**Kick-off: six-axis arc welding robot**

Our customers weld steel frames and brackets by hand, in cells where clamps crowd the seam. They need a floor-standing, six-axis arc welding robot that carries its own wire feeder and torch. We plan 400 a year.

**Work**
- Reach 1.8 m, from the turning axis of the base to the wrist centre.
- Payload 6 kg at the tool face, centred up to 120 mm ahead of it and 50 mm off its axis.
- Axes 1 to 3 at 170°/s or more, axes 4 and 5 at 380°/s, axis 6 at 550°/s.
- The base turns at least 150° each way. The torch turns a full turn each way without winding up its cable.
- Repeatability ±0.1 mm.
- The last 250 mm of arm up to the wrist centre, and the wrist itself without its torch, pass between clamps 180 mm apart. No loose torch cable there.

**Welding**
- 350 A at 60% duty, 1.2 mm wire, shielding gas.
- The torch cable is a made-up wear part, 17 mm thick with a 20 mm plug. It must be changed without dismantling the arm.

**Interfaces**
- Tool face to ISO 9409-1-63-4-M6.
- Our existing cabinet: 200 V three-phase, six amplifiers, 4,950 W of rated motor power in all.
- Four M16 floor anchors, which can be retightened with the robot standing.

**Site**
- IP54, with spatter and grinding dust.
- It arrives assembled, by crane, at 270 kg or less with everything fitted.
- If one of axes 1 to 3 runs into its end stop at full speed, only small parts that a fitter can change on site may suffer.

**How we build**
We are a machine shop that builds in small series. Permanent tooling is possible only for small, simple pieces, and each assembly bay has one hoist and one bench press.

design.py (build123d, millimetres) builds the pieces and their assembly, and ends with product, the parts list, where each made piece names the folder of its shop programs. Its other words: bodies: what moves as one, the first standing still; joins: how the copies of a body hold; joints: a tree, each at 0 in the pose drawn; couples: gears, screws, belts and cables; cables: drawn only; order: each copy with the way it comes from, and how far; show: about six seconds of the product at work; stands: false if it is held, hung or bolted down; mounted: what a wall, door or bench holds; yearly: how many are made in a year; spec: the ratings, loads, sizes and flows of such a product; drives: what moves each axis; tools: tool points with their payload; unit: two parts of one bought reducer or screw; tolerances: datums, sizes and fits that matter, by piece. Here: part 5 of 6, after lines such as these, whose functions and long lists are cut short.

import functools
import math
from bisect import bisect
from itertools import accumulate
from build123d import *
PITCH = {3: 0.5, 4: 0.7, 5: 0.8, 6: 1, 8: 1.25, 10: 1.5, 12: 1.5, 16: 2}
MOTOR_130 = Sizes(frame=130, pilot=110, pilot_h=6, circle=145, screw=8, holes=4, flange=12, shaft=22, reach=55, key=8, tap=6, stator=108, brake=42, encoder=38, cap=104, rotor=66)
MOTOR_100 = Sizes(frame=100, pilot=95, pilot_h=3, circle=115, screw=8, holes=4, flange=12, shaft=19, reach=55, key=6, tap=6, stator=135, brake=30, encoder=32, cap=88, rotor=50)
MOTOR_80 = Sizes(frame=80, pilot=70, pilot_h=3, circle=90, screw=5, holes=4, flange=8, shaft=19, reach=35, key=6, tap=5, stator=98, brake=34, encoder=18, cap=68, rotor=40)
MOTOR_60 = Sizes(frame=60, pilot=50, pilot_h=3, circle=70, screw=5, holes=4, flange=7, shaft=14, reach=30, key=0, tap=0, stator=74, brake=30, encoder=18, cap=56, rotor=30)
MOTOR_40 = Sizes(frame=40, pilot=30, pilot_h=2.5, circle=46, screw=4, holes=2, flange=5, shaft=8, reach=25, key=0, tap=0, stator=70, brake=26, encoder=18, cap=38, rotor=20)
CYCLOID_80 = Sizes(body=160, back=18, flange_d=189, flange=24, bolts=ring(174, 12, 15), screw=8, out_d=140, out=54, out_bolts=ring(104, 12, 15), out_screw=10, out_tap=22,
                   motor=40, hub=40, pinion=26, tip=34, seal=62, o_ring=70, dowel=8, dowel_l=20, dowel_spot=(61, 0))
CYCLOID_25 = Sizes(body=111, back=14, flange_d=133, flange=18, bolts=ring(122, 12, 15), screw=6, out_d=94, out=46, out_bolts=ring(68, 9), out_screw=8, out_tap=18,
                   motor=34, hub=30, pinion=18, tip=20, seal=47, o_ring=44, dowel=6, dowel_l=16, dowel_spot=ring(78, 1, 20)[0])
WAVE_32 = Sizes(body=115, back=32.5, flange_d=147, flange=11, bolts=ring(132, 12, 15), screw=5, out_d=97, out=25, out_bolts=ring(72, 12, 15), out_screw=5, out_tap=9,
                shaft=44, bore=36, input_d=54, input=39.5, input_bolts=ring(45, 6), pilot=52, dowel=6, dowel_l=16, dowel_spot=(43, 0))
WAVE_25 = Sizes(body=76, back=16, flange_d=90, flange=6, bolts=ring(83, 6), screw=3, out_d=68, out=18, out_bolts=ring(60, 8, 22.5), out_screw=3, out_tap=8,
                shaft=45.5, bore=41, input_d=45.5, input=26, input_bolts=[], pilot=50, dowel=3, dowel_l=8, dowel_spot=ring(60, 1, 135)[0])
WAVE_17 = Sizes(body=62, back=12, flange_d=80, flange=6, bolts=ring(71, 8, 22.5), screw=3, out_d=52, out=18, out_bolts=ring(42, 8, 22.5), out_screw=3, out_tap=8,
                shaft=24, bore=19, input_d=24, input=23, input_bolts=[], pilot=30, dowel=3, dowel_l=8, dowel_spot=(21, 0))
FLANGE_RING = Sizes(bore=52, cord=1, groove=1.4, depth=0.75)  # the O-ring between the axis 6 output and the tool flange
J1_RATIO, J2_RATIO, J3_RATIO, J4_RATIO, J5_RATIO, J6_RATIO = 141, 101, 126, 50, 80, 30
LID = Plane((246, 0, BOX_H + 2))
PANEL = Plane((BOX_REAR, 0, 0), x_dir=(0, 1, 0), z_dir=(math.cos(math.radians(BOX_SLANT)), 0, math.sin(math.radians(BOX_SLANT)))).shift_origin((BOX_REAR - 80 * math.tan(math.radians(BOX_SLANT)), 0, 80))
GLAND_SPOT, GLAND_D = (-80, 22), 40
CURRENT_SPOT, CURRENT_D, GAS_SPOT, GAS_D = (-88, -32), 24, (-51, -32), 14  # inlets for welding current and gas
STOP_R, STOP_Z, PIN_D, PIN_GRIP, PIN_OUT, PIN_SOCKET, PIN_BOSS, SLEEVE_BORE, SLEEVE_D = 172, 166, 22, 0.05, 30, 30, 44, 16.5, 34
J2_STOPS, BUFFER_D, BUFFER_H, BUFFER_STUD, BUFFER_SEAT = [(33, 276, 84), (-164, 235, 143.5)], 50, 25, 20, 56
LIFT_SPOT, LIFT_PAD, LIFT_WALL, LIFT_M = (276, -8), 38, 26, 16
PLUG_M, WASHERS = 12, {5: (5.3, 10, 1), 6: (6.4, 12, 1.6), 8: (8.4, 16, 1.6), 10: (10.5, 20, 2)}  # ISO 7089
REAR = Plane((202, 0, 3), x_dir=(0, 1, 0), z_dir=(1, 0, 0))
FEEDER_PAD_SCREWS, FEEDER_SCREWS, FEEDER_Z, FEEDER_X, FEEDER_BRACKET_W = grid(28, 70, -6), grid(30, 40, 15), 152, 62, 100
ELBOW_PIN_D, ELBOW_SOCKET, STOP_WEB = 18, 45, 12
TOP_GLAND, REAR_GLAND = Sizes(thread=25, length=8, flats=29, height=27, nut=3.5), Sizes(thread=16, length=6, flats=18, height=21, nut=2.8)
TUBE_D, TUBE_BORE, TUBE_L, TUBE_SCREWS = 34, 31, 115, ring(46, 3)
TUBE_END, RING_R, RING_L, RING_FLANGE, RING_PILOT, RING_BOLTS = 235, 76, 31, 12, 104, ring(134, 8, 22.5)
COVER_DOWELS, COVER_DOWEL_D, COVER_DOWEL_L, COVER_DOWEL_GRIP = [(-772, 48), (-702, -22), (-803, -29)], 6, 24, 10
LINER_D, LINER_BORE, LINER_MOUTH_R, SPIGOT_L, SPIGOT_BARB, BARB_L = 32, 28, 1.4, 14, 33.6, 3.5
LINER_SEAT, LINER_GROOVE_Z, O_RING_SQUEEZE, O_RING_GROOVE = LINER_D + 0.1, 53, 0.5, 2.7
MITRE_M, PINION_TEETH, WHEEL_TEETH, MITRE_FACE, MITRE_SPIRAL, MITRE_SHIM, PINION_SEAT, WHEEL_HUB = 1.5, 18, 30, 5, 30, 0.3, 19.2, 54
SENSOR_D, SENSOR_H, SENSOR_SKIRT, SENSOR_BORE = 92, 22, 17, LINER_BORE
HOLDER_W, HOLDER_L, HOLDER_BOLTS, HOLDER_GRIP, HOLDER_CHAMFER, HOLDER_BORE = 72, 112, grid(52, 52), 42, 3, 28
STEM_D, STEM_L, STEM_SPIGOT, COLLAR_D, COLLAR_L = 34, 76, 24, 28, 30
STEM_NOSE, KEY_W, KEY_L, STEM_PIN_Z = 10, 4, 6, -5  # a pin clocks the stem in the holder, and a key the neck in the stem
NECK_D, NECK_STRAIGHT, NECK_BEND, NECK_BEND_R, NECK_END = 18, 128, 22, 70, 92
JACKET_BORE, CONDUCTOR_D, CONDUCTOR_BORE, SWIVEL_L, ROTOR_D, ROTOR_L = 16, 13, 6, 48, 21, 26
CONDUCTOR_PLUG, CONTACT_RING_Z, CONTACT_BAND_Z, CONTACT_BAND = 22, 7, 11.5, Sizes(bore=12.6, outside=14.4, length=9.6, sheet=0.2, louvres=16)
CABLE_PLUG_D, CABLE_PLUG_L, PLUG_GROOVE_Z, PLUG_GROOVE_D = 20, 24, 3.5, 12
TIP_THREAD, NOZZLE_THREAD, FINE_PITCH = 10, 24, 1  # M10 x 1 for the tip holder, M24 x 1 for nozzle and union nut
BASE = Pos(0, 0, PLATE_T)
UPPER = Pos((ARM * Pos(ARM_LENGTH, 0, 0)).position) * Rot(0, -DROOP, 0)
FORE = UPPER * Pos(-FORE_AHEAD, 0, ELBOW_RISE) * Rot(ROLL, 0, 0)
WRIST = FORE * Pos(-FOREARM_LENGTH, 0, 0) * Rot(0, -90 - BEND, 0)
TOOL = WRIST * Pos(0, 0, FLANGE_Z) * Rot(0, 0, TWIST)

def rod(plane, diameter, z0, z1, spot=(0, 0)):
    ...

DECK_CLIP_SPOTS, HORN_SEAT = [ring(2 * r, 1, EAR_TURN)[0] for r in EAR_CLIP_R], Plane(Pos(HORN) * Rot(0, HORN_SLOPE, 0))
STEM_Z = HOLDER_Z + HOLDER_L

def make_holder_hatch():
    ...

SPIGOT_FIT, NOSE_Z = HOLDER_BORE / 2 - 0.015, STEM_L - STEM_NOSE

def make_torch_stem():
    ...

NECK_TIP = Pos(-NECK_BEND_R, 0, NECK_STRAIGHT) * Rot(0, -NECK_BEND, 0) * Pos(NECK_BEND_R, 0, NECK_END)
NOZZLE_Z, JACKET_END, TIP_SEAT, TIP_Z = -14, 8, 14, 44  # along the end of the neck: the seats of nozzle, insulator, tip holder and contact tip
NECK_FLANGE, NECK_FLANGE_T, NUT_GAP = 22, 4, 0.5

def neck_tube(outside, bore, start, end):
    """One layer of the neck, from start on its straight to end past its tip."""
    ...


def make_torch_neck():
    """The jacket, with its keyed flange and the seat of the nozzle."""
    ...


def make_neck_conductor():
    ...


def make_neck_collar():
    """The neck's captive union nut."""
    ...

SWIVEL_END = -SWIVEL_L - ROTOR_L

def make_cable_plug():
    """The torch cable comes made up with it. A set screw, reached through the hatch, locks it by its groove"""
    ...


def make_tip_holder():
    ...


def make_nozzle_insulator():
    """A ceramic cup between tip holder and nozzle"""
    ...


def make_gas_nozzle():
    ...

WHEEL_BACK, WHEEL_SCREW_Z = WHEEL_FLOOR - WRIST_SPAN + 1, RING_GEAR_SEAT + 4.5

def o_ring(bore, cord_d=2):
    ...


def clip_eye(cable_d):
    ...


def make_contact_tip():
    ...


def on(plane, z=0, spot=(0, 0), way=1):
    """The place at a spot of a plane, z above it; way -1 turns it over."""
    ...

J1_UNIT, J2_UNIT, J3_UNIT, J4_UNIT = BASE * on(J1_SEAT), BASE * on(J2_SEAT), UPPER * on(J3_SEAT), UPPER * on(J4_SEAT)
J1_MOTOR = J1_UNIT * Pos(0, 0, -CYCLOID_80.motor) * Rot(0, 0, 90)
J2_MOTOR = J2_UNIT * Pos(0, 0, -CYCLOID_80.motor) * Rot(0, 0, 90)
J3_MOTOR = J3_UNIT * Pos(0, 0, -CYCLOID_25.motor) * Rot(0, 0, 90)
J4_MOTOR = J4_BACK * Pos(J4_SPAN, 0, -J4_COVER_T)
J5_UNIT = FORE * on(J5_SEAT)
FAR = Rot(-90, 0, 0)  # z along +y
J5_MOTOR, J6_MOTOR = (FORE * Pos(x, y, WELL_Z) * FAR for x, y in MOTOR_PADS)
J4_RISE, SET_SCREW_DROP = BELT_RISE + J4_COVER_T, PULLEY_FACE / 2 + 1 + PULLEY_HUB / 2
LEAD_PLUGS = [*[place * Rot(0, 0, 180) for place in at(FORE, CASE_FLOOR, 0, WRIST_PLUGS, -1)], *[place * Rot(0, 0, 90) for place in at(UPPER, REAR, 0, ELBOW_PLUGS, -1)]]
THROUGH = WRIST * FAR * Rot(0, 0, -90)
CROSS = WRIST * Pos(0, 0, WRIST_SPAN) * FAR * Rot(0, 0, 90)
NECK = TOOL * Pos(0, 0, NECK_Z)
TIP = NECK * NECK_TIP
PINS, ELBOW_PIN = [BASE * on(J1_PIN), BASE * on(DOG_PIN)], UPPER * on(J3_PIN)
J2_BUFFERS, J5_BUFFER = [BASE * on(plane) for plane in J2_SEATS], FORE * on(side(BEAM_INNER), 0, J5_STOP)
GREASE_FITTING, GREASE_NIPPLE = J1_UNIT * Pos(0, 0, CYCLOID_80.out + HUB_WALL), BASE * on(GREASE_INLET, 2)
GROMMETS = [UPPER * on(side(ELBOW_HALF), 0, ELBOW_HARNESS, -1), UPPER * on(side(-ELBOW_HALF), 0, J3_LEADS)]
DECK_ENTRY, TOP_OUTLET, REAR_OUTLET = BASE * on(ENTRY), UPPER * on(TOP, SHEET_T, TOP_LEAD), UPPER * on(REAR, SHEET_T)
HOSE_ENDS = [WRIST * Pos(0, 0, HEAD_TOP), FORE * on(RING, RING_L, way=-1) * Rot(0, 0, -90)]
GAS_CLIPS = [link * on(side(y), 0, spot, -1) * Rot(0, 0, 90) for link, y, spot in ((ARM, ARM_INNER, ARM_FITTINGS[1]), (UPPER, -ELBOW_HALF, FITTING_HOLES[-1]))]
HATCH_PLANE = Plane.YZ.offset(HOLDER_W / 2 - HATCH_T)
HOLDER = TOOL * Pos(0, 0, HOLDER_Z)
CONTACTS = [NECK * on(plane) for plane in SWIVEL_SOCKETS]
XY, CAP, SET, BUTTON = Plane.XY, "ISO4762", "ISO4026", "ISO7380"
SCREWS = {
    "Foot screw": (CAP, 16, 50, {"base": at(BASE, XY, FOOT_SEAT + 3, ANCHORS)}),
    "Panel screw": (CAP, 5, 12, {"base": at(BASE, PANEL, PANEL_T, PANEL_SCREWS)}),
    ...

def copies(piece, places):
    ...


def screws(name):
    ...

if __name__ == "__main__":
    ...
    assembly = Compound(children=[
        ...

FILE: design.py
        *copies(o_ring(CONDUCTOR_D - O_RING_SQUEEZE), [place * Pos(0, 0, CONTACT_RING_Z + O_RING_GROOVE / 2) for place in CONTACTS]),  # Contact O-ring
        CONTACTS[1] * make_cable_plug(),  # Cable plug-1
        HOLDER * on(HATCH_PLANE) * make_holder_hatch(),  # Holder hatch-1
        TOOL * Pos(0, 0, STEM_Z) * make_torch_stem(),  # Torch stem-1
        TOOL * on(Plane.YZ, NECK_D / 2 + 0.4, (0, STEM_Z + STEM_PIN_Z)) * rod(XY, KEY_W, 0, 8),  # Stem pin-1
        TOOL * Pos(0, 0, STEM_Z + NOSE_Z + NUT_GAP) * make_neck_collar(),  # Neck collar-1
        NECK * make_torch_neck(),  # Torch neck-1
        NECK * neck_tube(JACKET_BORE, CONDUCTOR_D + 0.06, 0.3, JACKET_END),  # Neck insulation-1
        NECK * make_neck_conductor(),  # Neck conductor-1
        TIP * make_tip_holder(),  # Tip holder-1
        TIP * make_nozzle_insulator(),  # Nozzle insulator-1
        TIP * Pos(0, 0, TIP_Z) * make_contact_tip(),  # Contact tip-1
        TIP * Pos(0, 0, NOZZLE_Z) * make_gas_nozzle(),  # Gas nozzle-1
        *screws("Foot screw"),  # Foot screw
        *screws("Panel screw"),  # Panel screw
        *screws("Lid screw"),  # Lid screw
        *screws("Socket screw"),  # Socket screw
        *screws("Clamp screw"),  # Clamp screw
        *screws("Board screw"),  # Board screw
        *screws("Buffer screw"),  # Buffer screw
        *screws("Earth screw"),  # Earth screw
        *screws("Grease outlet screw, thread seal"),  # Grease outlet screw, thread seal
        *screws("J1 output screw"),  # J1 output screw
        *screws("J1 case screw"),  # J1 case screw
        *screws("J1 motor screw"),  # J1 motor screw
        *screws("J1 gear screw, thread lock"),  # J1 gear screw, thread lock
        *screws("J2 case screw"),  # J2 case screw
        *screws("J2 motor screw"),  # J2 motor screw
        *screws("J2 gear screw, thread lock"),  # J2 gear screw, thread lock
        *screws("J2 output screw"),  # J2 output screw
        *screws("Lug screw"),  # Lug screw
        *screws("Bracket screw, thread lock"),  # Bracket screw, thread lock
        *screws("Clip screw, thread lock"),  # Clip screw, thread lock
        *screws("Harness screw, thread lock"),  # Harness screw, thread lock
        *screws("Entry screw"),  # Entry screw
        *screws("Arm fitting screw, thread lock"),  # Arm fitting screw, thread lock
        *screws("Gas clip screw, thread lock"),  # Gas clip screw, thread lock
        *screws("J3 case screw"),  # J3 case screw
        *screws("J3 motor screw"),  # J3 motor screw
        *screws("J3 gear screw, thread lock"),  # J3 gear screw, thread lock
        *screws("J3 output screw"),  # J3 output screw
        *screws("J4 case screw"),  # J4 case screw
        *screws("J4 pulley screw, thread lock"),  # J4 pulley screw, thread lock
        *screws("J4 cover screw"),  # J4 cover screw
        *screws("J4 motor screw"),  # J4 motor screw
        *screws("J4 plate screw"),  # J4 plate screw
        *screws("Tube screw, thread lock"),  # Tube screw, thread lock
        *screws("Pod screw"),  # Pod screw
        *screws("Top screw"),  # Top screw
        *screws("Rear screw"),  # Rear screw
        *screws("Blanking screw, thread lock"),  # Blanking screw, thread lock
        *screws("Feeder bracket screw, thread lock"),  # Feeder bracket screw, thread lock
        *screws("Feeder screw, thread lock"),  # Feeder screw, thread lock
        *screws("Plug screw"),  # Plug screw
        *screws("J4 output screw"),  # J4 output screw
        *screws("Forearm screw"),  # Forearm screw
        *screws("Guide block screw"),  # Guide block screw
        *screws("Guide screw, thread lock"),  # Guide screw, thread lock
        *screws("Wrist motor screw"),  # Wrist motor screw
        *screws("Motor plate screw"),  # Motor plate screw
        *screws("Forearm cover screw"),  # Forearm cover screw
        *screws("J5 case screw"),  # J5 case screw
        *screws("J5 output screw"),  # J5 output screw
        *screws("Ear screw"),  # Ear screw
        *screws("Wrist plate screw, thread lock"),  # Wrist plate screw, thread lock
        *screws("J6 case screw"),  # J6 case screw
        *screws("Roller screw, thread lock"),  # Roller screw, thread lock
        *screws("Pinion screw, thread lock"),  # Pinion screw, thread lock
        *screws("Head inlet screw, thread seal"),  # Head inlet screw, thread seal
        *screws("Head outlet screw, thread seal"),  # Head outlet screw, thread seal
        *screws("Head screw, thread lock"),  # Head screw, thread lock
        *screws("Spigot screw, thread lock"),  # Spigot screw, thread lock
        *screws("Holder back screw, thread lock"),  # Holder back screw, thread lock
        *screws("Cable plug set screw"),  # Cable plug set screw
        *screws("Flange screw"),  # Flange screw
        *screws("Sensor screw"),  # Sensor screw
        *screws("Holder screw"),  # Holder screw
        *screws("Hatch screw"),  # Hatch screw
        *screws("Stem set screw, thread lock"),  # Stem set screw, thread lock
        *screws("J4 pulley set screw, thread lock"),  # J4 pulley set screw, thread lock
        *screws("Motor pulley set screw, thread lock"),  # Motor pulley set screw, thread lock
        *screws("Input set screw, thread lock"),  # Input set screw, thread lock
        *screws("Shaft set screw, thread lock"),  # Shaft set screw, thread lock
    ])

ORANGE, GREY = "#ee4a26 paint", "#5c636b paint"
IRON, CAST_ALU, ALU, SHEET, PLATE, STRONG_PLATE = "cast iron", "aluminium A356", "aluminium 6061-T6", "steel DC01", "mild steel S235", "structural steel S355"  # the foundry delivers A356 as T6


def made(name, material, finish, **more):
    return {name: {"folder": name.lower().replace(" ", "_"), "material": material, "finish": finish, **more}}


def bought(name, what, material, finish, grams=None, **more):
    return {name: {"bought": what, "material": material, "finish": finish, **({"grams": grams} if grams else {}), **more}}


def threads(size, spots, mouth, end, male=False, pitch=None):
    return [{"male": male, "d": size, "pitch": pitch or PITCH.get(size, 1.5), "from": [u, v, mouth], "to": [u, v, end]} for u, v in spots]


def fine_thread(size, start, end, male=False, place=Pos()):
    return [{"male": male, "d": size, "pitch": FINE_PITCH, **{word: [round(v, 3) for v in (place * Pos(0, 0, z)).position] for word, z in (("from", start), ("to", end))}}]


def cross_thread(z, inner, outer, size=3):
    return [{"male": False, "d": size, "pitch": PITCH[size], "from": [outer, 0, z], "to": [inner, 0, z]}]


def servo(axis, motor, what, finish, grams):
    tap = threads(motor.tap, [(0, 0)], motor.reach, motor.reach - 16) if motor.tap else []
    return {**bought(f"{axis} motor stator", what, "steel", finish, round(grams * 0.55)), **bought(f"{axis} motor rotor", what, "steel", "bright steel", round(grams * 0.22), threads=tap),
            **bought(f"{axis} brake", what, "steel", finish, round(grams * 0.18)), **bought(f"{axis} encoder", what, "aluminium", finish, round(grams * 0.05))}


def cycloid(axis, unit, what, grams):
    return {**bought(f"{axis} reducer case", what, "alloy steel", "blackened steel", round(grams * 0.38)), **bought(f"{axis} reducer input gear", what, "alloy steel", "bright steel", round(grams * 0.04)),
            **bought(f"{axis} reducer output", what, "alloy steel", "bright steel", round(grams * 0.58), threads=threads(unit.out_screw, unit.out_bolts, unit.out, unit.out - unit.out_tap))}


def strain_wave(axis, unit, what, grams):
    return {**bought(f"{axis} reducer housing", what, "alloy steel", "blackened steel", round(grams * 0.66)),
            **bought(f"{axis} reducer output", what, "bearing steel", "bright steel", round(grams * 0.28), threads=threads(unit.out_screw, unit.out_bolts, unit.out, unit.out - unit.out_tap)),
            **bought(f"{axis} reducer input shaft", what, "alloy steel", "bright steel", round(grams * 0.06), threads=threads(4, unit.input_bolts, -unit.input, 6.5 - unit.input))}


SENSOR_UNIT = "torch collision sensor, spring-loaded, hollow, with 24 V contact"
FEEDER_UNIT = "four-roll wire feeder 42 V 80 W for 1.2 mm wire, with gas valve and current terminal"
NECK_UNIT = "robot torch neck 22 degrees, gas-cooled, 350 A at 60%, keyed, with union nut"
SWIVEL_UNIT = "endless rotary coupling for a torch cable, 400 A at 60%, insulated, with gas way, two signal rings and a sealed 13 mm socket at each end"
PLUG_UNIT = "keyed plug and socket with latch, 12 poles in two screened halves, 250 V 9 A"
ROLLER_UNIT = "belt tension roller 16 x 8 with sealed ball bearing, on an eccentric with hexagon"
ENTRY_UNIT = "split cable entry frame with gasket and four strain-relieving inserts for 16 mm cables, IP54"
SHOULDER_BUFFER, WRIST_BUFFER = "polyurethane stop buffer 50 x 25 on a steel plate with M10 stud", "polyurethane stop buffer 20 x 24 on a steel bush"
BRIGHT_SCREWS = [f"{name} screw" for name in ("Foot", "Arm fitting", "Pod", "Top", "Rear", "Gas clip", "Guide block", "Forearm cover", "Ear", "Wrist plate", "Head", "Head outlet", "Holder back")]
PIECES = {
    **made("Base plate", PLATE, "#8d98a6 paint"), **made("Pedestal", IRON, GREY), **made("Connector panel", PLATE, GREY), **made("Battery lid", SHEET, GREY),
    **made("Battery clamp", SHEET, "zinc steel"), **made("Battery board", "FR4", "green plastic"), **made("Stop pin", STRONG_PLATE, "blackened steel"),
    **made("Turret", "ductile iron", GREY), **made("Seal ring", "steel C45", "blackened steel"), **made("Lifting lug", PLATE, GREY), **made("Conduit bracket", STRONG_PLATE, GREY),
    **made("Lower arm", CAST_ALU, ORANGE), **made("Elbow housing", CAST_ALU, ORANGE), **made("Pod cover", "ABS", "#ee4a26 plastic"), **made("Top cover", SHEET, ORANGE),
    **made("Rear cover", SHEET, ORANGE), **made("Feeder bracket", STRONG_PLATE, "black paint"), **made("Feeder insulator", "phenolic laminate", "black plastic"),
    **made("J4 pulley", ALU, "aluminium"), **made("J4 belt cover", ALU, ORANGE), **made("Cable tube", "acetal (POM)", "white plastic"), **made("J4 motor plate", PLATE, "zinc steel"),
    **made("Forearm tube", CAST_ALU, ORANGE), **made("Forearm", CAST_ALU, ORANGE), **made("Forearm cover", CAST_ALU, ORANGE), **made("Hose guide", "acetal (POM)", "#f4f0dc plastic"),
    **made("Guide block", ALU, "aluminium"), **made("Motor plate", PLATE, "zinc steel"), **made("J5 pulley", ALU, "aluminium"), **made("Wrist plate", "steel C45", ORANGE), **made("Wrist head", ALU, ORANGE),
    **made("Through shaft", "alloy steel 42CrMo4", "bright steel"), **made("Cross shaft", "alloy steel 42CrMo4", "bright steel"), **made("Tool flange", "steel C45", "blackened steel"),
    **made("Torch holder", ALU, "#7a2340 paint"), **made("Holder hatch", "acetal (POM)", "black plastic"), **made("Insulating disc", "phenolic laminate", "black plastic"),

    **made("Torch stem", ALU, "#7a2340 paint", threads=fine_thread(NOZZLE_THREAD, STEM_L, NOSE_Z + 2, True)), **made("Wrist liner", "acetal (POM)", "black plastic"),
    **made("Tip holder", "brass C360", "brass", threads=fine_thread(TIP_THREAD, TIP_SEAT, TIP_SEAT + 10)),
    **made("Gas nozzle", "copper", "chrome", threads=fine_thread(NOZZLE_THREAD, 4, 26)), **made("Hose spigot", "acetal (POM)", "black plastic"),
    **made("Elbow stop pin", STRONG_PLATE, "blackened steel"),
    **servo("J1", MOTOR_100, "AC servo motor 200 V 1.5 kW, 4.8 N m, 5000 rpm, with 24 V brake 8 N m and 17 bit absolute encoder", "black paint", 6400),
    **servo("J2", MOTOR_130, "AC servo motor 200 V 2 kW, 9.5 N m, 3500 rpm, with 24 V brake 16 N m and 17 bit absolute encoder", "black paint", 10500),
    **servo("J3", MOTOR_80, "AC servo motor 200 V 750 W, 2.4 N m, 4500 rpm, with 24 V brake 2.5 N m and 17 bit absolute encoder", "aluminium", 3100),
    **servo("J4", MOTOR_60, "AC servo motor 200 V 400 W, 1.27 N m, 6500 rpm, with 24 V brake 1.3 N m and 17 bit absolute encoder", "black paint", 1700),
    **servo("Wrist", MOTOR_40, "AC servo motor 200 V 150 W, 0.48 N m, 6500 rpm, with 24 V brake 0.5 N m and 17 bit absolute encoder", "black paint", 800),
    **cycloid("J1", CYCLOID_80, f"cycloidal reducer size 80 with angular contact main bearings, {J1_RATIO} to 1, 784 N m", 9700),
    **cycloid("J2", CYCLOID_80, f"cycloidal reducer size 80 with angular contact main bearings, {J2_RATIO} to 1, 784 N m", 9700),
    **cycloid("J3", CYCLOID_25, f"cycloidal reducer size 25 with angular contact main bearings, {J3_RATIO} to 1, 245 N m", 3900),
    **strain_wave("J4", WAVE_32, f"strain wave reducer, hollow unit 32 with crossed roller bearing, {J4_RATIO} to 1, 76 N m, bore 36", 4300),
    **strain_wave("J5", WAVE_17, f"strain wave reducer, flat hollow unit 17 with crossed roller bearing, {J5_RATIO} to 1, 22 N m, bore 19", 640),
    **strain_wave("J6", WAVE_25, f"strain wave reducer, large-bore hollow unit 25 with crossed roller bearing and open input, {J6_RATIO} to 1, 15 N m, bore 41", 850),
    **bought("J1 key", "parallel key DIN 6885 A 6x6x32", "steel", "bright steel"), **bought("J2 key", "parallel key DIN 6885 A 8x7x32", "steel", "bright steel"),
    **bought("J3 key", "parallel key DIN 6885 A 6x6x22", "steel", "bright steel"),
    **bought("Large input seal", "rotary shaft seal 40 x 62 x 7, type A, nbr", "rubber NBR", "black rubber", 20), **bought("Small input seal", "rotary shaft seal 30 x 47 x 7, type A, nbr", "rubber NBR", "black rubber", 12),
    "Large output O-ring": {"bought": f"ORING {CYCLOID_80.o_ring}x2"}, "Small output O-ring": {"bought": f"ORING {CYCLOID_25.o_ring}x2"},
    "Large case O-ring": {"bought": f"ORING {CYCLOID_80.body - 4}x2"}, "Small case O-ring": {"bought": f"ORING {CYCLOID_25.body - 4}x2"},
    "Head O-ring": {"bought": f"ORING {WAVE_25.body - 4}x2"}, "Flange O-ring": {"bought": f"ORING {FLANGE_RING.bore}x{FLANGE_RING.cord}"},
    **bought("Large gear washer", "bonded sealing washer for cap screw M6, 6.7 x 10 x 1, nitrile lip", "steel", "zinc steel"),
    **bought("Small gear washer", "bonded sealing washer for cap screw M5, 5.7 x 9 x 1, nitrile lip", "steel", "zinc steel"),
    **bought("Deck seal", "oiled felt ring 266 x 286, self-adhesive", "felt", "grey felt"), **bought("Cell pad", "foam pad 48 x 30 x 4, self-adhesive", "foam", "black rubber"),
    **bought("Grease plug", "screw plug DIN 908 M12x1.5 with bonded seal", "steel", "zinc steel", threads=threads(PLUG_M, [(0, 0)], 0, -12, True)),
    **bought("Entry frame", ENTRY_UNIT, "PA6-GF30", "black plastic", 30), **bought("Deck grommet", ENTRY_UNIT, "rubber", "black rubber", 16),
    **bought("Harness grommet", "split grommet for hole 32, wall 7 and cable 22", "rubber", "black rubber"),
    **bought("Lead grommet", "split grommet for hole 24, wall 7 and two leads", "rubber", "black rubber"),
    **bought("Rear gland", "brass cable gland M16 x 1.5, cable 5 to 9 mm, IP68", "brass", "chrome", 26, threads=threads(REAR_GLAND.thread, [(0, 0)], 0, -REAR_GLAND.length, True, 1.5)),
    **bought("Rear gland nut", "locknut M16x1.5", "brass", "chrome", threads=threads(REAR_GLAND.thread, [(0, 0)], 0, REAR_GLAND.nut, pitch=1.5)),
    **bought("Top gland", "split cable gland M25 x 1.5 with an insert for two leads, 9 and 7 mm", "PA6", "black plastic", 18, threads=threads(TOP_GLAND.thread, [(0, 0)], 0, -TOP_GLAND.length, True)),
    **bought("Top gland nut", "split locknut M25x1.5", "PA6", "black plastic", threads=threads(TOP_GLAND.thread, [(0, 0)], 0, TOP_GLAND.nut)),
    **bought("J4 cover seal", "foam strip 92 x 6 x 5, self-adhesive", "foam", "black rubber"),
    **bought("Plate seal", "closed-cell foam block 18 x 15 x 8, self-adhesive", "foam", "black rubber"), **bought("Top cover seal", "closed-cell foam pad 94 x 17 x 4.5, self-adhesive", "foam", "black rubber"),
    **bought("Hose cuff", "rubber end cuff of the guard hose, 32 x 36", "rubber", "#1e1f21 rubber"), **bought("Hose clamp", "worm-drive hose clamp 25 to 40, band 8", "stainless steel", "black paint", 14),
    "Liner O-ring": {"bought": f"ORING {LINER_D - O_RING_SQUEEZE}x2"}, "Contact O-ring": {"bought": f"ORING {CONDUCTOR_D - O_RING_SQUEEZE}x2"},
    **bought("Contact band", "louvred contact band for a 13 mm pin, silver-plated beryllium copper, 300 A continuous, 0.05 milliohm", "copper", "bright steel", flexible=True),
    **bought("Cable plug", "silver-plated 13 mm plug of the made-up torch cable, with insulated body, gas way and two signal contacts", "copper", "black plastic", 65),
    **bought("Wave washer", "wave spring washer for bearing 625, 15.6 x 12.8 x 0.2, 20 N", "spring steel", "bright steel", 0.098, flexible=True),
    **bought("Stop buffer", "polyurethane sleeve 16.5 x 34 x 26, 90 Shore A", "TPU", "black rubber"), **bought("Elbow stop buffer", "polyurethane sleeve 27.5 x 34 x 10, 90 Shore A", "TPU", "black rubber"),
    **bought("Shoulder buffer", SHOULDER_BUFFER, "TPU", "black rubber"), **bought("Buffer stud", SHOULDER_BUFFER, "steel", "zinc steel", threads=threads(10, [(0, 0)], 0, -BUFFER_STUD, True)),
    **bought("Wrist buffer", WRIST_BUFFER, "TPU", "black rubber"), **bought("Buffer bush", WRIST_BUFFER, "steel", "zinc steel"),
    **bought("Lifting point", "swivel lifting point M16, 1000 kg in any direction", "alloy steel", "zinc steel", 300, threads=threads(LIFT_M, [(0, 0)], 0, -24, True)),
    **bought("Grease fitting", "straight fitting M12x1.5 with bonded seal, for grease tube 6", "steel", "zinc steel", threads=threads(PLUG_M, [(0, 0)], 0, -12, True)),
    **bought("Grease nipple", "bulkhead grease nipple M12x1.5 taper, with swivel tail for grease tube 6", "steel", "zinc steel", threads=threads(PLUG_M, [(0, 0)], 0, -12, True)),
    **bought("Flange seal", "rotary shaft seal 32 x 42 x 4, nbr", "rubber NBR", "black rubber", 4), **bought("Hole plug", "ribbed blanking plug for hole 14", "LDPE", "#ee4a26 plastic"),
    **bought("J4 belt", "timing belt HTD 5M, 5 mm pitch, 9 wide, endless, 360 long", "rubber", "black rubber", 12, flexible=True),
    **bought("J5 belt", "timing belt HTD 5M, 5 mm pitch, 9 wide, endless, 790 long", "rubber", "black rubber", 26, flexible=True),
    **bought("J6 belt", "timing belt HTD 5M, 5 mm pitch, 9 wide, endless, 900 long", "rubber", "black rubber", 29, flexible=True),
    **bought("Wrist belt", "timing belt HTD 3M, 3 mm pitch, 6 wide, endless, 261 long", "rubber", "black rubber", 4, flexible=True),
    **bought("Motor pulley", "timing pulley HTD 5M, 24 teeth, 9 mm belt, bore 8, with hub", "aluminium", "aluminium", threads=cross_thread(-SET_SCREW_DROP, 4, 9)),
    **bought("J4 motor pulley", "timing pulley HTD 5M, 24 teeth, 9 mm belt, bore 14, with hub", "aluminium", "aluminium", threads=cross_thread(-SET_SCREW_DROP, 7, 14, 4)),
    **bought("Hubless pulley", "timing pulley HTD 5M, 24 teeth, 9 mm belt, bore 8, no hub", "aluminium", "aluminium", threads=cross_thread(0, 4, 16)),
    **bought("J5 motor pulley", "timing pulley HTD 5M, 22 teeth, 9 mm belt, bore 8, no hub", "aluminium", "aluminium", threads=cross_thread(0, 4, 14.5)),
    **bought("Wrist pulley", "timing pulley HTD 3M, 36 teeth, 6 mm belt, bore 8, no hub", "aluminium", "aluminium", threads=cross_thread(0, 4, 15.3)),
    **bought("Plain wrist pulley", "timing pulley HTD 3M, 36 teeth, 6 mm belt, bore 8, no hub, no flanges", "aluminium", "aluminium", threads=cross_thread(0, 4, 15.3)),
    **bought("Roller stud", ROLLER_UNIT, "steel", "bright steel"), **bought("Tension roller", ROLLER_UNIT, "bearing steel", "bright steel"),
    **bought("Mitre shim", "shim ring 8 x 10.5, picked from 0.1 to 0.5 to set the mesh", "spring steel", "bright steel"), **bought("Pinion washer", "wide washer ISO 7093 M3", "steel", "zinc steel"),
    **bought("Mitre pinion", "spiral bevel pinion module 1.5, 18 teeth, right hand, hardened and ground, bore 8 with flat", "alloy steel", "bright steel"),
    **bought("Mitre wheel", "spiral bevel wheel module 1.5, 30 teeth, left hand, hardened and ground, bore 45.5", "alloy steel", "bright steel", threads=cross_thread(WHEEL_SCREW_Z, WAVE_25.input_d / 2, WHEEL_HUB / 2)),
    # All four with C3 play, 8 to 23 um, of which a tight journal takes 3; and with two lip seals, of which the cross shaft's inner one closes the grease room
    "Wrist bearing inner ring": {"bought": "BEARING 688"}, "Wrist bearing outer ring": {"bought": "BEARING 688"},
    "Tail bearing inner ring": {"bought": "BEARING 698"}, "Tail bearing outer ring": {"bought": "BEARING 698"},
    "Foot dowel": {"bought": "ISO2338 8x40"}, "Wrist dowel": {"bought": "ISO2338 4x12"}, "Flange dowel": {"bought": "ISO2338 6x16"}, "Cover dowel": {"bought": f"ISO2338 {COVER_DOWEL_D}x{COVER_DOWEL_L}"},
    **{name: {"bought": f"diamond locating pin {size}, hardened, no shoulder", "material": "alloy steel", "finish": "bright steel"}
       for name, size in (("Large output dowel", "8 x 20"), ("Output dowel", "6 x 16"), ("Small output dowel", "3 x 8"), ("Ring dowel", "6 x 16"))},
    "Stem pin": {"bought": "ISO2338 4x8"}, "J4 washer": {"bought": "ISO7089 M6"}, "Feeder washer": {"bought": "ISO7089 M6"}, "Holder washer": {"bought": "ISO7089 M5"}, "Plug nut": {"bought": "ISO4032 M4"},
    **bought("Feeder bush", "insulating shoulder bush for M6, 10 x 8", "PPS-GF40", "black plastic"), **bought("Holder bush", "insulating shoulder bush for M5, 7 x 10", "PPS-GF40", "black plastic"),
    **bought("Ceramic dowel", "zirconia dowel pin 4 x 16", "ceramic", "white plastic", 1.2), **bought("Lead socket", PLUG_UNIT, "PA6", "black plastic", 8), **bought("Lead plug", PLUG_UNIT, "PA6", "black plastic", 6),
    "Foot washer": {"bought": "ISO7089 M16"}, "J2 washer": {"bought": "ISO7089 M10"}, "J3 washer": {"bought": "ISO7089 M8"}, "Clamp nut": {"bought": "ISO4032 M4"}, "Board nut": {"bought": "ISO4032 M3"},
    **bought("Board spacer", "spacer sleeve 3.2 x 6 x 8", "aluminium", "aluminium"),
    **bought("Backup cell", "lithium thionyl chloride cell ER26500, 3.6 V 8.5 Ah, with leads and plug", "steel", "blue plastic", 55),
    **bought("Power socket", "heavy-duty connector 24 B, bulkhead housing with keyed modular insert, 400 V, 6 x 40 A, 12 x 16 A, 12 x 10 A and earth", "aluminium", "grey paint", 340),
    **bought("Signal socket", "heavy-duty connector 24 B, bulkhead housing with keyed insert, 250 V, 64 x 10 A", "aluminium", "grey paint", 260),
    **bought("Conduit gland", "conduit gland M40 with locknut", "PA6", "black plastic", threads=threads(GLAND_D, [(0, 0)], 0, -14, True)),
    **bought("Gland nut", "locknut M40x1.5", "PA6", "black plastic", threads=threads(GLAND_D, [(0, 0)], 0, 6)),
    **bought("Current plug", "panel plug 50-70 for welding cable, insulated, 400 A", "brass", "black plastic", 120, threads=threads(CURRENT_D, [(0, 0)], 0, -16, True)),
    **bought("Current plug nut", "locknut M24x1.5", "PA6", "black plastic", threads=threads(CURRENT_D, [(0, 0)], 0, 6)),
    **bought("Gas coupling", "bulkhead quick coupling DN 5 with hose tail", "brass", "brass", threads=threads(GAS_D, [(0, 0)], 0, -14, True)),
    **bought("Gas coupling nut", "locknut M14x1.5", "brass", "brass", threads=threads(GAS_D, [(0, 0)], 0, 5)),
    **bought("Earth lug", "toothed ring lug for M6", "copper", "zinc steel"),
    **bought("Conduit clip", "rubber-lined P-clip 34 x 16", "steel", "zinc steel", 25), **bought("Harness clip", "rubber-lined P-clip 22 x 16", "steel", "zinc steel", 18),
    **bought("Cable clip", "rubber-lined P-clip 16 x 16", "steel", "zinc steel", 15), **bought("Gas clip", "rubber-lined P-clip 12 x 16", "steel", "black paint", 12),
    **bought("Wire feeder", FEEDER_UNIT, "aluminium", "black paint", 3600, threads=threads(6, FEEDER_SCREWS, 0, 14)), **bought("Feed rolls", FEEDER_UNIT, "steel", "bright steel", 900),
    **bought("Swivel body", SWIVEL_UNIT, "copper", "black plastic", 130), **bought("Swivel rotor", SWIVEL_UNIT, "copper", "copper", 80, threads=cross_thread(SWIVEL_END + PLUG_GROOVE_Z, CONDUCTOR_D / 2, ROTOR_D / 2, 4)),
    **bought("Torch neck", NECK_UNIT, "brass", "bright steel", threads=fine_thread(NOZZLE_THREAD, JACKET_END, NOZZLE_Z + 2.5, True, NECK_TIP)), **bought("Neck insulation", NECK_UNIT, "PTFE", "white plastic"),
    **bought("Neck conductor", NECK_UNIT, "copper", "copper", threads=fine_thread(TIP_THREAD, TIP_SEAT + 8, TIP_SEAT, True, NECK_TIP)),
    **bought("Neck collar", NECK_UNIT, "brass", "chrome", threads=fine_thread(NOZZLE_THREAD, 2, STEM_NOSE + 0.5)), **bought("Nozzle insulator", "ceramic spatter guard for a 350 A torch", "ceramic", "white plastic", 12),
    **bought("Collision sensor", SENSOR_UNIT, "aluminium", "black paint", 480, threads=threads(5, HOLDER_BOLTS, SENSOR_H, SENSOR_H - 13)), **bought("Sensor band", SENSOR_UNIT, "stainless steel", "bright steel", 15),
    **bought("Sensor outlet", SENSOR_UNIT, "brass", "chrome", 16),
    **bought("Contact tip", "contact tip M6, CuCrZr, for 1.2 mm wire", "copper", "copper", threads=threads(6, [(0, 0)], 0, -8, True)),
    **{name: {"bought": f"{standard} M{size}x{length}", **({"finish": "zinc steel"} if name.split(",")[0] in BRIGHT_SCREWS else {})} for name, (standard, size, length, places) in SCREWS.items()},
}


def each(name, *numbers):
    """The copies of a piece: those of the given numbers, or the only one."""
    return [f"{name}-{k}" for k in numbers or (1,)]


def first(*names):
    return [f"{name}-1" for name in names]


def count(name, number):
    return each(name, *range(1, number + 1))


def point(place, *spot):
    return [round(v, 3) for v in (place * Pos(*spot or (0, 0, 0))).position]


def heading(place, way=(0, 0, 1)):
    return [round(v, 6) for v in (place * Pos(way)).position - place.position]


def screwed(name):
    """Copy, body and place of each screw of a kind."""
    return [(f"{name}-{k}", *seat_) for k, seat_ in enumerate(((link, place) for link, places in SCREWS[name][3].items() for place in places), 1)]


def servo_case(axis, k=1):
    return [f"{axis} {part}-{k}" for part in ("motor stator", "brake", "encoder")]


def bearing(name, k=1):
    return [f"{name} bearing {ring_} ring-{k}" for ring_ in ("inner", "outer")]


def lead_plugs(*numbers):
    return each("Lead socket", *numbers) + each("Lead plug", *numbers)


NECK_PARTS = first("Torch neck", "Neck insulation", "Neck conductor", "Neck collar")
GEAR_WASHERS = {"J1": "Large gear washer-1", "J2": "Large gear washer-2", "J3": "Small gear washer-1"}
BODIES = {
    "base": first("Base plate", "Pedestal", "J1 reducer output") + each("Cable clip", 6, 7, 8, 9),
    "turret": [*first("Turret", "Seal ring", "Lifting lug", "Conduit bracket", "J1 reducer case", "J2 reducer case"), *count("Conduit clip", 2), *count("Large input seal", 2), "Stop pin-2",
               *count("Buffer stud", 2), *count("Shoulder buffer", 2), *first("Entry frame", "Deck grommet", "Harness clip"), *count("Cable clip", 3),
               *count("Large case O-ring", 2), *servo_case("J1"), *servo_case("J2")],
    "arm": [*first("Lower arm", "Lifting point", "J2 reducer output", "J3 reducer output", "Small output O-ring", "Output dowel", "Gas clip"), "Large output O-ring-2", "Large output dowel-2", *count("Grease plug", 2),
            *count("J2 washer", 12), *count("J3 washer", 9), *each("Harness clip", 2, 3), *each("Cable clip", 4, 5)],
    "elbow": [*first("Elbow housing", "J3 reducer case", "Small input seal", "Pod cover", "Top cover", "Rear cover", "Feeder bracket", "Feeder insulator", "Wire feeder", "Feed rolls", "J4 reducer housing", "J4 belt",
                     "J4 belt cover", "J4 cover seal", "Cable tube", "J4 motor plate", "Harness grommet", "Lead grommet", "Rear gland", "Rear gland nut", "Top gland", "Top gland nut", "Small case O-ring"),
              *first("Elbow stop pin", "Elbow stop buffer", "Top cover seal"), "Gas clip-2", *count("Plate seal", 2),
              *count("Feeder bush", 4), *count("Feeder washer", 4), *count("J4 washer", 2), *lead_plugs(3, 4, 5), *count("Plug nut", 3), *servo_case("J3"), *servo_case("J4")],
    "forearm": [*first("Forearm tube", "J4 reducer output", "Ring dowel", "Forearm", "Forearm cover", "Guide block", "Hose guide", "Hose spigot", "J5 belt", "J6 belt", "J5 reducer housing", "Wrist buffer", "Buffer bush"),
                "Output dowel-2", "Hose cuff-2", "Hose clamp-2", "Cable clip-10", *count("Cover dowel", 3), *count("Motor plate", 2), *lead_plugs(1, 2), *servo_case("Wrist", 1), *servo_case("Wrist", 2)],
    "wrist": [*first("J5 reducer output", "Small output dowel", "Wrist plate", "Wrist head", "Wrist belt", "Roller stud", "Hole plug", "Wrist liner", "J6 reducer housing"), *count("Wrist dowel", 2),
              *first("Liner O-ring", "Head O-ring", "Hose cuff", "Hose clamp"), *count("Wrist bearing outer ring", 3), *count("Wave washer", 2)],
    "tool": [*first("J6 reducer output", "Tool flange", "Flange seal", "Flange O-ring", "Flange dowel", "Collision sensor", "Sensor band", "Insulating disc", "Torch holder", "Holder hatch", "Swivel body", "Torch stem", "Stem pin",
                    "Tip holder", "Nozzle insulator", "Contact tip", "Gas nozzle", "Sensor outlet", "Contact band", "Contact O-ring"), "Small output dowel-2", *NECK_PARTS, *count("Ceramic dowel", 2), *count("Holder bush", 4), *count("Holder washer", 4)],
    **{f"{axis} rotor": first(f"{axis} motor rotor", f"{axis} key", f"{axis} reducer input gear") + [washer] for axis, washer in GEAR_WASHERS.items()},
    "J4 rotor": first("J4 motor rotor", "J4 motor pulley"),
    "J5 rotor": first("Wrist motor rotor", "J5 motor pulley"),
    "J6 rotor": ["Wrist motor rotor-2", "Motor pulley-1"],
    "J4 input": first("J4 reducer input shaft", "J4 pulley"),
    "J5 input": first("J5 reducer input shaft", "J5 pulley", "Tail bearing outer ring"),
    "J6 input": first("J6 reducer input shaft", "Mitre wheel"),
    "through shaft": first("Through shaft", "Plain wrist pulley", "Hubless pulley", "Wrist bearing inner ring", "Tail bearing inner ring"),
    "cross shaft": [*first("Cross shaft", "Mitre pinion", "Mitre shim", "Pinion washer", "Wrist pulley"), *each("Wrist bearing inner ring", 2, 3)],
    "roller": first("Tension roller"),
    "cable end": [*first("Swivel rotor", "Cable plug"), "Contact band-2", "Contact O-ring-2"],
}
for kind in SCREWS:
    for copy, link, _ in screwed(kind):
        BODIES[link].append(copy)

UP, DOWN = (0, 0, 1), (0, 0, -1)
CLEAR_OF_TURRET = {"J3": 70}  # parked, the torch hangs over the turret: the elbow lifts it before the wrist turns


def hinge(name, fixed, moving, place, way=UP, limits=None, parked=0, **more):
    return {"name": name, "type": "hinge", "on": fixed, "moves": moving, "at": point(place), "axis": heading(place, way), **({"range": [end - parked for end in limits]} if limits else {}), **more}


def put(names, place, way=UP, travel=40):
    return {"put": names, "from": heading(place, way), "travel": travel}


def path(names, place, *moves):
    return {"put": names, "path": [heading(place, move) for move in moves]}


def drive_in(name, *numbers, travel=0):
    """The step in which screws of a kind go in along their axis: those of the given numbers, or all."""
    chosen = [s for k, s in enumerate(screwed(name), 1) if not numbers or k in numbers]
    return put([copy for copy, _, _ in chosen], chosen[0][2], UP, travel or SCREWS[name][2] + 1)


def group(name, start, *steps):
    return {"group": name, "steps": [{"put": start}, *steps]}


def geared_motor(axis, motor, travel):
    """A main axis motor takes its key and input gear, and goes into its reducer."""
    return [group(f"{axis} motor", servo_case(axis) + each(f"{axis} motor rotor"), put(each(f"{axis} key"), motor, (1, 0, 0), 8), put(each(f"{axis} reducer input gear"), motor, UP, 60),
                  put([GEAR_WASHERS[axis]], motor, UP, 5), drive_in(f"{axis} gear screw, thread lock")),
            put([f"@{axis} motor"], motor, DOWN, travel), drive_in(f"{axis} motor screw", travel=200)]


def belted_motor(name, axis, k, plate, place, screws_, pulley, set_screw):
    """A small motor takes its plate and pulley."""
    return group(name, servo_case(axis, k) + each(f"{axis} motor rotor", k), put([plate], place, UP, 35), screws_, put([pulley], place, UP, 25), set_screw)


def stop_pin(pin, place, *buffer):
    """A pin is pressed into its socket, and takes its sleeve."""
    return [put([pin], place, UP, ELBOW_SOCKET + 2), *[put([sleeve_], place, UP, PIN_OUT + 1) for sleeve_ in buffer]]


def cycloid_unit(axis, dowel, o_ring_, place):
    """A main axis reducer takes its pin on the press, with the back of its output on the anvil, then its O-ring, and goes into its seat."""
    return [group(f"{axis} reducer", first(f"{axis} reducer case", f"{axis} reducer output"), put([dowel], place, UP, 12), put([o_ring_], place, DOWN, 14)),
            put([f"@{axis} reducer"], place, UP, 45), drive_in(f"{axis} case screw")]


def laid_on(belt):
    return {"put": each(belt), "in_place": "wound"}


def wave_unit(axis):
    return first(*(f"{axis} reducer {part}" for part in ("housing", "output", "input shaft")))


def pinned_wave_unit(axis, dowel, place):
    """A strain wave unit has its pin bonded in on the bench, and goes into its seat."""
    return [group(f"{axis} reducer", wave_unit(axis), put([dowel], place, UP, 10)), put([f"@{axis} reducer"], place, UP, 45), drive_in(f"{axis} case screw")]


LID_PLACE, PANEL_PLACE, WRIST_SIDE, NEAR = BASE * on(LID), BASE * on(PANEL), WRIST * FAR, (0, -1, 0)
ORDER = [
    {"put": each("Base plate")}, put(count("Foot dowel", 2), BASE),
    group("turret", each("Turret"), *stop_pin("Stop pin-2", PINS[1]), put(each("Seal ring"), J1_UNIT, UP, 60), put(each("Large input seal", 1), J1_UNIT, UP, 55), *cycloid_unit("J1", "Large output dowel-1", "Large case O-ring-1", J1_UNIT),
          put(each("Large output O-ring", 1), J1_UNIT, UP, 5), put(each("Large input seal", 2), J2_UNIT, UP, 55),
          *cycloid_unit("J2", "Large output dowel-2", "Large case O-ring-2", J2_UNIT), put(each("Large output O-ring", 2), J2_UNIT, UP, 5),
          *[put(each("Buffer stud", k) + each("Shoulder buffer", k), place, UP, BUFFER_STUD + 1) for k, place in enumerate(J2_BUFFERS, 1)],
          drive_in("Grease outlet screw, thread seal", 1), drive_in("Grease outlet screw, thread seal", 2)),
    group("foot", each("Pedestal"), *stop_pin("Stop pin-1", PINS[0], "Stop buffer-1"), put(each("Deck seal"), BASE, UP, 5), put(each("Earth lug"), BASE, UP, 150), drive_in("Earth screw", travel=150),
          put(each("Cable clip", 6, 7, 8, 9), BASE, UP, 150), drive_in("Harness screw, thread lock", 9, 10, 11, 12, travel=150),
          put(["@turret"], BASE, UP, 50), drive_in("J1 output screw"), put(each("Grease fitting"), J1_UNIT, UP, 170), put(each("Grease nipple"), GREASE_NIPPLE, UP, 26)),
    put(["@foot"], BASE), *[path(each(name, *numbers), BASE, (0, 0, 52), (0, way * 120, 0)) for name in ("Foot washer", "Foot screw") for numbers, way in (((1, 2), -1), ((3, 4), 1))],
    *geared_motor("J1", J1_MOTOR, 80), *geared_motor("J2", J2_MOTOR, 80),
    put(each("Lifting lug"), BASE, NEAR), drive_in("Lug screw"),
    group("conduit bracket", each("Conduit bracket"), put(count("Conduit clip", 2), BASE, DOWN, 10), drive_in("Clip screw, thread lock")), put(["@conduit bracket"], BASE, UP, 10), drive_in("Bracket screw, thread lock"),
    put(first("Entry frame", "Deck grommet"), BASE, UP, 35), drive_in("Entry screw"), put(each("Harness clip") + count("Cable clip", 2), BASE, UP, 10), drive_in("Harness screw, thread lock", 1, 2, 3),
    put(each("Cable clip", 3), BASE * on(HORN_SEAT), UP, 5), drive_in("Harness screw, thread lock", 4),
    group("arm", each("Lower arm"), drive_in("Arm fitting screw, thread lock"), put(each("Gas clip", 1), GAS_CLIPS[0], DOWN, 5), drive_in("Gas clip screw, thread lock", 1)),
    put(["@arm"], J2_UNIT, UP, 45), put(count("J2 washer", 12), J2_UNIT, UP, 30), drive_in("J2 output screw"), put(each("Grease plug", 1), J2_UNIT, UP, 25), put(each("Lifting point"), J2_UNIT, UP, 25),
    group("elbow", each("Elbow housing"), *stop_pin("Elbow stop pin-1", ELBOW_PIN, "Elbow stop buffer-1"), put(each("Small input seal"), J3_UNIT), *cycloid_unit("J3", "Output dowel-1", "Small case O-ring-1", J3_UNIT),
          put(each("Small output O-ring"), J3_UNIT, UP, 5), drive_in("Grease outlet screw, thread seal", 3, travel=90), *geared_motor("J3", J3_MOTOR, 90),
          *pinned_wave_unit("J4", "Output dowel-2", J4_UNIT), put(each("J4 pulley"), J4_UNIT, DOWN, 30), drive_in("J4 pulley screw, thread lock"),
          belted_motor("J4 motor", "J4", 1, "J4 motor plate-1", J4_MOTOR, drive_in("J4 motor screw", travel=130), "J4 motor pulley-1", drive_in("J4 pulley set screw, thread lock", travel=10)),
          path(["@J4 motor"], UPPER, (28, 0, 0), (0, 0, 150)), laid_on("J4 belt"), put(count("J4 washer", 2), J4_UNIT, DOWN, 5), drive_in("J4 plate screw"),
          put(each("Plate seal", 1), J4_UNIT, (0, 1, 0), 20), put(each("Plate seal", 2), J4_UNIT, (0, -1, 0), 20),
          group("J4 cover", each("J4 belt cover"), put(each("J4 cover seal"), J4_UNIT, (1, 0, 0), 5)), put(["@J4 cover"], J4_UNIT, DOWN, 10), drive_in("J4 cover screw"),
          put(each("Cable tube"), J4_UNIT, DOWN, TUBE_L + 5), drive_in("Tube screw, thread lock"),
          group("top cover", each("Top cover"), put(each("Top cover seal"), UPPER, DOWN, 5), put(each("Top gland"), UPPER, UP, 10), put(each("Top gland nut"), UPPER, DOWN, 8)),
          path(["@top cover"], UPPER, (0, 0, 10), (40, 0, 0)), drive_in("Top screw"), put(each("Gas clip", 2), GAS_CLIPS[1], DOWN, 5), drive_in("Gas clip screw, thread lock", 2),
          group("rear cover", each("Rear cover"), put(each("Rear gland"), REAR_OUTLET, UP, 8), put(each("Rear gland nut"), REAR_OUTLET, DOWN, 6),
                drive_in("Plug screw", 3, 4, 5), *[put(lead_plugs(k), LEAD_PLUGS[k - 1], UP, 10) for k in (3, 4, 5)], put(count("Plug nut", 3), LEAD_PLUGS[2], UP, 25)),
          put(["@rear cover"], UPPER * on(REAR)), drive_in("Rear screw"), put(each("Pod cover"), UPPER, NEAR), drive_in("Pod screw"),
          drive_in("Blanking screw, thread lock", 1, 2), drive_in("Blanking screw, thread lock", 3, 4, 5)),
    put(["@elbow"], J3_UNIT, DOWN, 45), put(count("J3 washer", 9), J3_UNIT, UP, 35), drive_in("J3 output screw"), put(each("Grease plug", 2), J3_UNIT, UP, 45),
    put(each("Harness clip", 2, 3) + each("Cable clip", 4, 5), J3_UNIT, UP, 10), drive_in("Harness screw, thread lock", 5, 6, 7, 8),
    put(each("Forearm tube"), J4_UNIT, UP, 45), drive_in("J4 output screw"),
    group("through shaft", each("Through shaft"), put(bearing("Tail"), THROUGH, UP, 35)),
    # Each tight ring is pressed on by that ring, before or as its outer ring slides into its seat
    group("wrist plate", each("Wrist plate"), put(count("Wave washer", 2), WRIST_SIDE, DOWN, 8), put(count("Wrist dowel", 2), WRIST_SIDE, DOWN, 8)),
    group("cross shaft", each("Cross shaft"), put(each("Wrist pulley"), CROSS, UP, 20), drive_in("Shaft set screw, thread lock", 3, travel=16), put(bearing("Wrist", 3), CROSS, UP, 8)),
    group("wrist head", each("Wrist head"), put(bearing("Wrist", 2), WRIST_SIDE, UP, 20), put(each("Liner O-ring"), WRIST, DOWN, 8), *[drive_in("Head screw, thread lock", k) for k in (1, 2)]),
    group("J6 reducer", wave_unit("J6"), put(each("Mitre wheel"), WRIST, DOWN, 12), drive_in("Input set screw, thread lock", 2), put(each("Small output dowel", 2), WRIST, UP, 6),
          put(each("Head O-ring"), WRIST, DOWN, 14), put(each("Flange O-ring"), WRIST, UP, 5)),
    group("tool flange", each("Tool flange"), put(each("Flange seal"), TOOL, DOWN, 6)),
    group("forearm", each("Forearm"), put(each("Hose spigot"), HOSE_ENDS[1], DOWN, 10), drive_in("Spigot screw, thread lock", 3, 4),
          put(each("Ring dowel"), FORE, (1, 0, 0), 10), *pinned_wave_unit("J5", "Small output dowel-1", J5_UNIT),
          put(["@wrist plate"], J5_UNIT, UP, 6), drive_in("J5 output screw"),
          put(each("J5 pulley"), J5_UNIT, DOWN, 18), drive_in("Input set screw, thread lock", 1, travel=16), put(["@through shaft"], WRIST_SIDE, UP, 68), put(bearing("Wrist", 1), WRIST_SIDE, DOWN, 16),
          put(each("Plain wrist pulley"), WRIST_SIDE, DOWN, 12), drive_in("Shaft set screw, thread lock", 1, travel=16), put(each("Hubless pulley"), WRIST_SIDE, UP, 14), drive_in("Shaft set screw, thread lock", 2),
          # The wrist belt goes on slack and in view, before the head covers it
          put(["@cross shaft"], WRIST_SIDE, DOWN, 8), laid_on("Wrist belt"), put(first("Roller stud", "Tension roller"), WRIST, (1, 0, 0), 12), drive_in("Roller screw, thread lock"),
          put(["@wrist head"], WRIST_SIDE, DOWN, 26), drive_in("Ear screw"), put(each("Hole plug"), WRIST_SIDE, DOWN, 5),
          *[path(each(name), WRIST, (0, -7, 0), (0, 0, 70)) for name in ("Mitre shim", "Mitre pinion")], put(each("Pinion washer"), WRIST_SIDE, DOWN, 65), drive_in("Pinion screw, thread lock", travel=70),
          put(["@J6 reducer"], WRIST, UP, 35), drive_in("J6 case screw"), put(["@tool flange"], TOOL, UP, 6), drive_in("Flange screw"), put(each("Flange dowel"), TOOL, UP, 10),
          put(each("Wrist liner"), WRIST, DOWN, 95), drive_in("Spigot screw, thread lock", 1, 2), drive_in("Head inlet screw, thread seal"), drive_in("Head outlet screw, thread seal"),
          put(first("Buffer bush", "Wrist buffer"), J5_BUFFER, UP, 5), drive_in("Buffer screw"),
          belted_motor("J5 motor", "Wrist", 1, "Motor plate-1", J5_MOTOR, drive_in("Wrist motor screw", 1, 2), "J5 motor pulley-1", drive_in("Motor pulley set screw, thread lock", 1, travel=18)),
          belted_motor("J6 motor", "Wrist", 2, "Motor plate-2", J6_MOTOR, drive_in("Wrist motor screw", 3, 4), "Motor pulley-1", drive_in("Motor pulley set screw, thread lock", 2)),
          put(["@J5 motor"], J5_MOTOR, UP, 140), put(["@J6 motor"], J6_MOTOR, UP, 135), laid_on("J5 belt"), laid_on("J6 belt"), drive_in("Motor plate screw"),
          *[put(lead_plugs(k), J5_MOTOR) for k in (1, 2)], drive_in("Plug screw", 1, 2), put(each("Cable clip", 10), J5_MOTOR), drive_in("Harness screw, thread lock", 13),
          drive_in("Wrist plate screw, thread lock"), put(each("Forearm cover"), J5_MOTOR, UP, 20), drive_in("Forearm cover screw"), put(count("Cover dowel", 3), J5_MOTOR, UP, 28),
          group("hose guide", each("Guide block"), put(each("Hose guide"), FORE, (1, 0, 0), 10), drive_in("Guide screw, thread lock")), put(["@hose guide"], FORE, NEAR, 10), drive_in("Guide block screw")),
    put(["@forearm"], J4_UNIT, UP, 10), *[path([copy], place, (0, 0, 27), (u * 0.5, -v * 0.5, 0)) for (copy, _, place), (u, v) in zip(screwed("Forearm screw"), RING_BOLTS)],
    *[put([copy], place, UP, 35) for copy, place in zip(first("Harness grommet", "Lead grommet"), GROMMETS)],
    put(each("Feeder bracket"), UPPER), drive_in("Feeder bracket screw, thread lock"), put(each("Feeder insulator"), UPPER), put(first("Wire feeder", "Feed rolls"), UPPER),
    put(count("Feeder bush", 4), UPPER, DOWN, 10), put(count("Feeder washer", 4), UPPER, DOWN, 5), drive_in("Feeder screw, thread lock"),
    path(first("Collision sensor", "Sensor band", "Sensor outlet"), TOOL, (0, 0, 25), (0, -200, 0)), drive_in("Sensor screw", travel=60), put(count("Ceramic dowel", 2), TOOL, UP, 8),
    *[path(each(name), TOOL, (0, 0, 13), (0, -200, 0)) for name in ("Insulating disc", "Torch holder")],
    put(count("Holder bush", 4), TOOL, UP, 85), put(count("Holder washer", 4), TOOL, UP, 75), drive_in("Holder screw", travel=140), drive_in("Holder back screw, thread lock"),
    group("swivel", first("Swivel body", "Swivel rotor"), *[put(each(name, k), place, DOWN, 24) for name in ("Contact band", "Contact O-ring") for k, place in enumerate(CONTACTS, 1)]),
    put(["@swivel"], TOOL, UP, STEM_SPIGOT - SWIVEL_END + 2),
    group("stem", each("Torch stem"), put(each("Stem pin"), TOOL, (1, 0, 0), 10)), put(["@stem"], TOOL, UP, STEM_SPIGOT + 2), drive_in("Stem set screw, thread lock", travel=50),
    group("torch", NECK_PARTS, put(each("Nozzle insulator"), TIP, UP, 16), put(each("Tip holder"), TIP, UP, 14), put(each("Contact tip"), TIP, UP, 10), put(each("Gas nozzle"), TIP, UP, 90)),
    put(["@torch"], TOOL, UP, STEM_L + STEM_SPIGOT + CONDUCTOR_PLUG + 2),
    # The torch cable goes in from the feeder, plug first, and comes out the same way
    put(each("Cable plug"), TOOL, DOWN, 185), drive_in("Cable plug set screw", travel=35), put(each("Holder hatch"), TOOL, (1, 0, 0), 5), drive_in("Hatch screw"),
    *[put(each(name, k), end, DOWN, 16) for k, end in enumerate(HOSE_ENDS, 1) for name in ("Hose cuff", "Hose clamp")],

    group("panel", each("Connector panel"), put(first("Signal socket", "Power socket"), PANEL_PLACE, UP, 20), drive_in("Socket screw"), put(each("Conduit gland"), PANEL_PLACE, UP, 16), put(each("Gland nut"), PANEL_PLACE, DOWN, 12),
          put(first("Current plug", "Gas coupling"), PANEL_PLACE, UP, 30), put(first("Current plug nut", "Gas coupling nut"), PANEL_PLACE, DOWN, 26)),
    put(["@panel"], PANEL_PLACE, UP, 30), drive_in("Panel screw"),
    group("cell clamp", each("Battery clamp"), put(each("Cell pad"), LID_PLACE, UP, 30)),
    group("batteries", each("Battery lid"), drive_in("Clamp screw"), drive_in("Board screw"), put(each("Backup cell", 1), LID_PLACE, DOWN), put(each("Backup cell", 2), LID_PLACE, DOWN), put(["@cell clamp"], LID_PLACE, DOWN),
          put(count("Clamp nut", 2), LID_PLACE, DOWN, 10), put(count("Board spacer", 4), LID_PLACE, DOWN, 16), put(each("Battery board"), LID_PLACE, DOWN, 10), put(count("Board nut", 4), LID_PLACE, DOWN, 8)),
    put(["@batteries"], LID_PLACE, UP, 32), drive_in("Lid screw"),
]


def cable(diameter, finish, *legs):
    """A cable through points that are given link by link: (body, its place, points). Three more numbers give a point its direction."""
    spots = [(link, Vector(point(place, *spot[:3])), spot[3:] and Vector(heading(place, spot[3:]))) for link, place, points in legs for spot in points]
    steps = [Vector(), *[(b - a) / (b - a).length ** 2 for (_, a, _), (_, b, _) in zip(spots, spots[1:])], Vector()]
    ways = [given or before + after for (_, _, given), before, after in zip(spots, steps, steps[1:])]
    return {"d": diameter, "finish": finish, "through": [[link, [round(v, 2) for v in p], [round(v, 3) for v in way.normalized()]] for (link, p, _), way in zip(spots, ways)]}


def plugs(motor):
    """The mouths of a motor's power and encoder sockets."""
    return [(motor.cap / 2 + reach + motor.frame * share * 0.7 - 5, 0, -motor.stator - z) for reach, share, z in ((6, 0.2, motor.brake / 2), (-2, 0.15, motor.brake + motor.encoder / 2))]


def motor_lead(link, motor, place, k, frame, *way):
    """The power and brake lead (0) or the encoder lead (1), along a way to its socket on a motor."""
    return cable((9, 6)[k], BLACK, (link, frame, way), (link, place, [(*plugs(motor)[k], -1, 0, 0)]))


def outlets(motor):
    """Where a small motor's power and encoder leads leave it."""
    return [(motor.frame / 2 + 1.5, 0, -motor.stator - z) for z in (motor.brake / 2, motor.brake + motor.encoder / 2)]


def clipped(link, clip, cable_d, way=1, beside=0):
    _, reach, drop = clip_eye(cable_d)
    return link, clip, [(way * x, reach + beside, drop, way, 0, 0) for x in (-8, 8)]
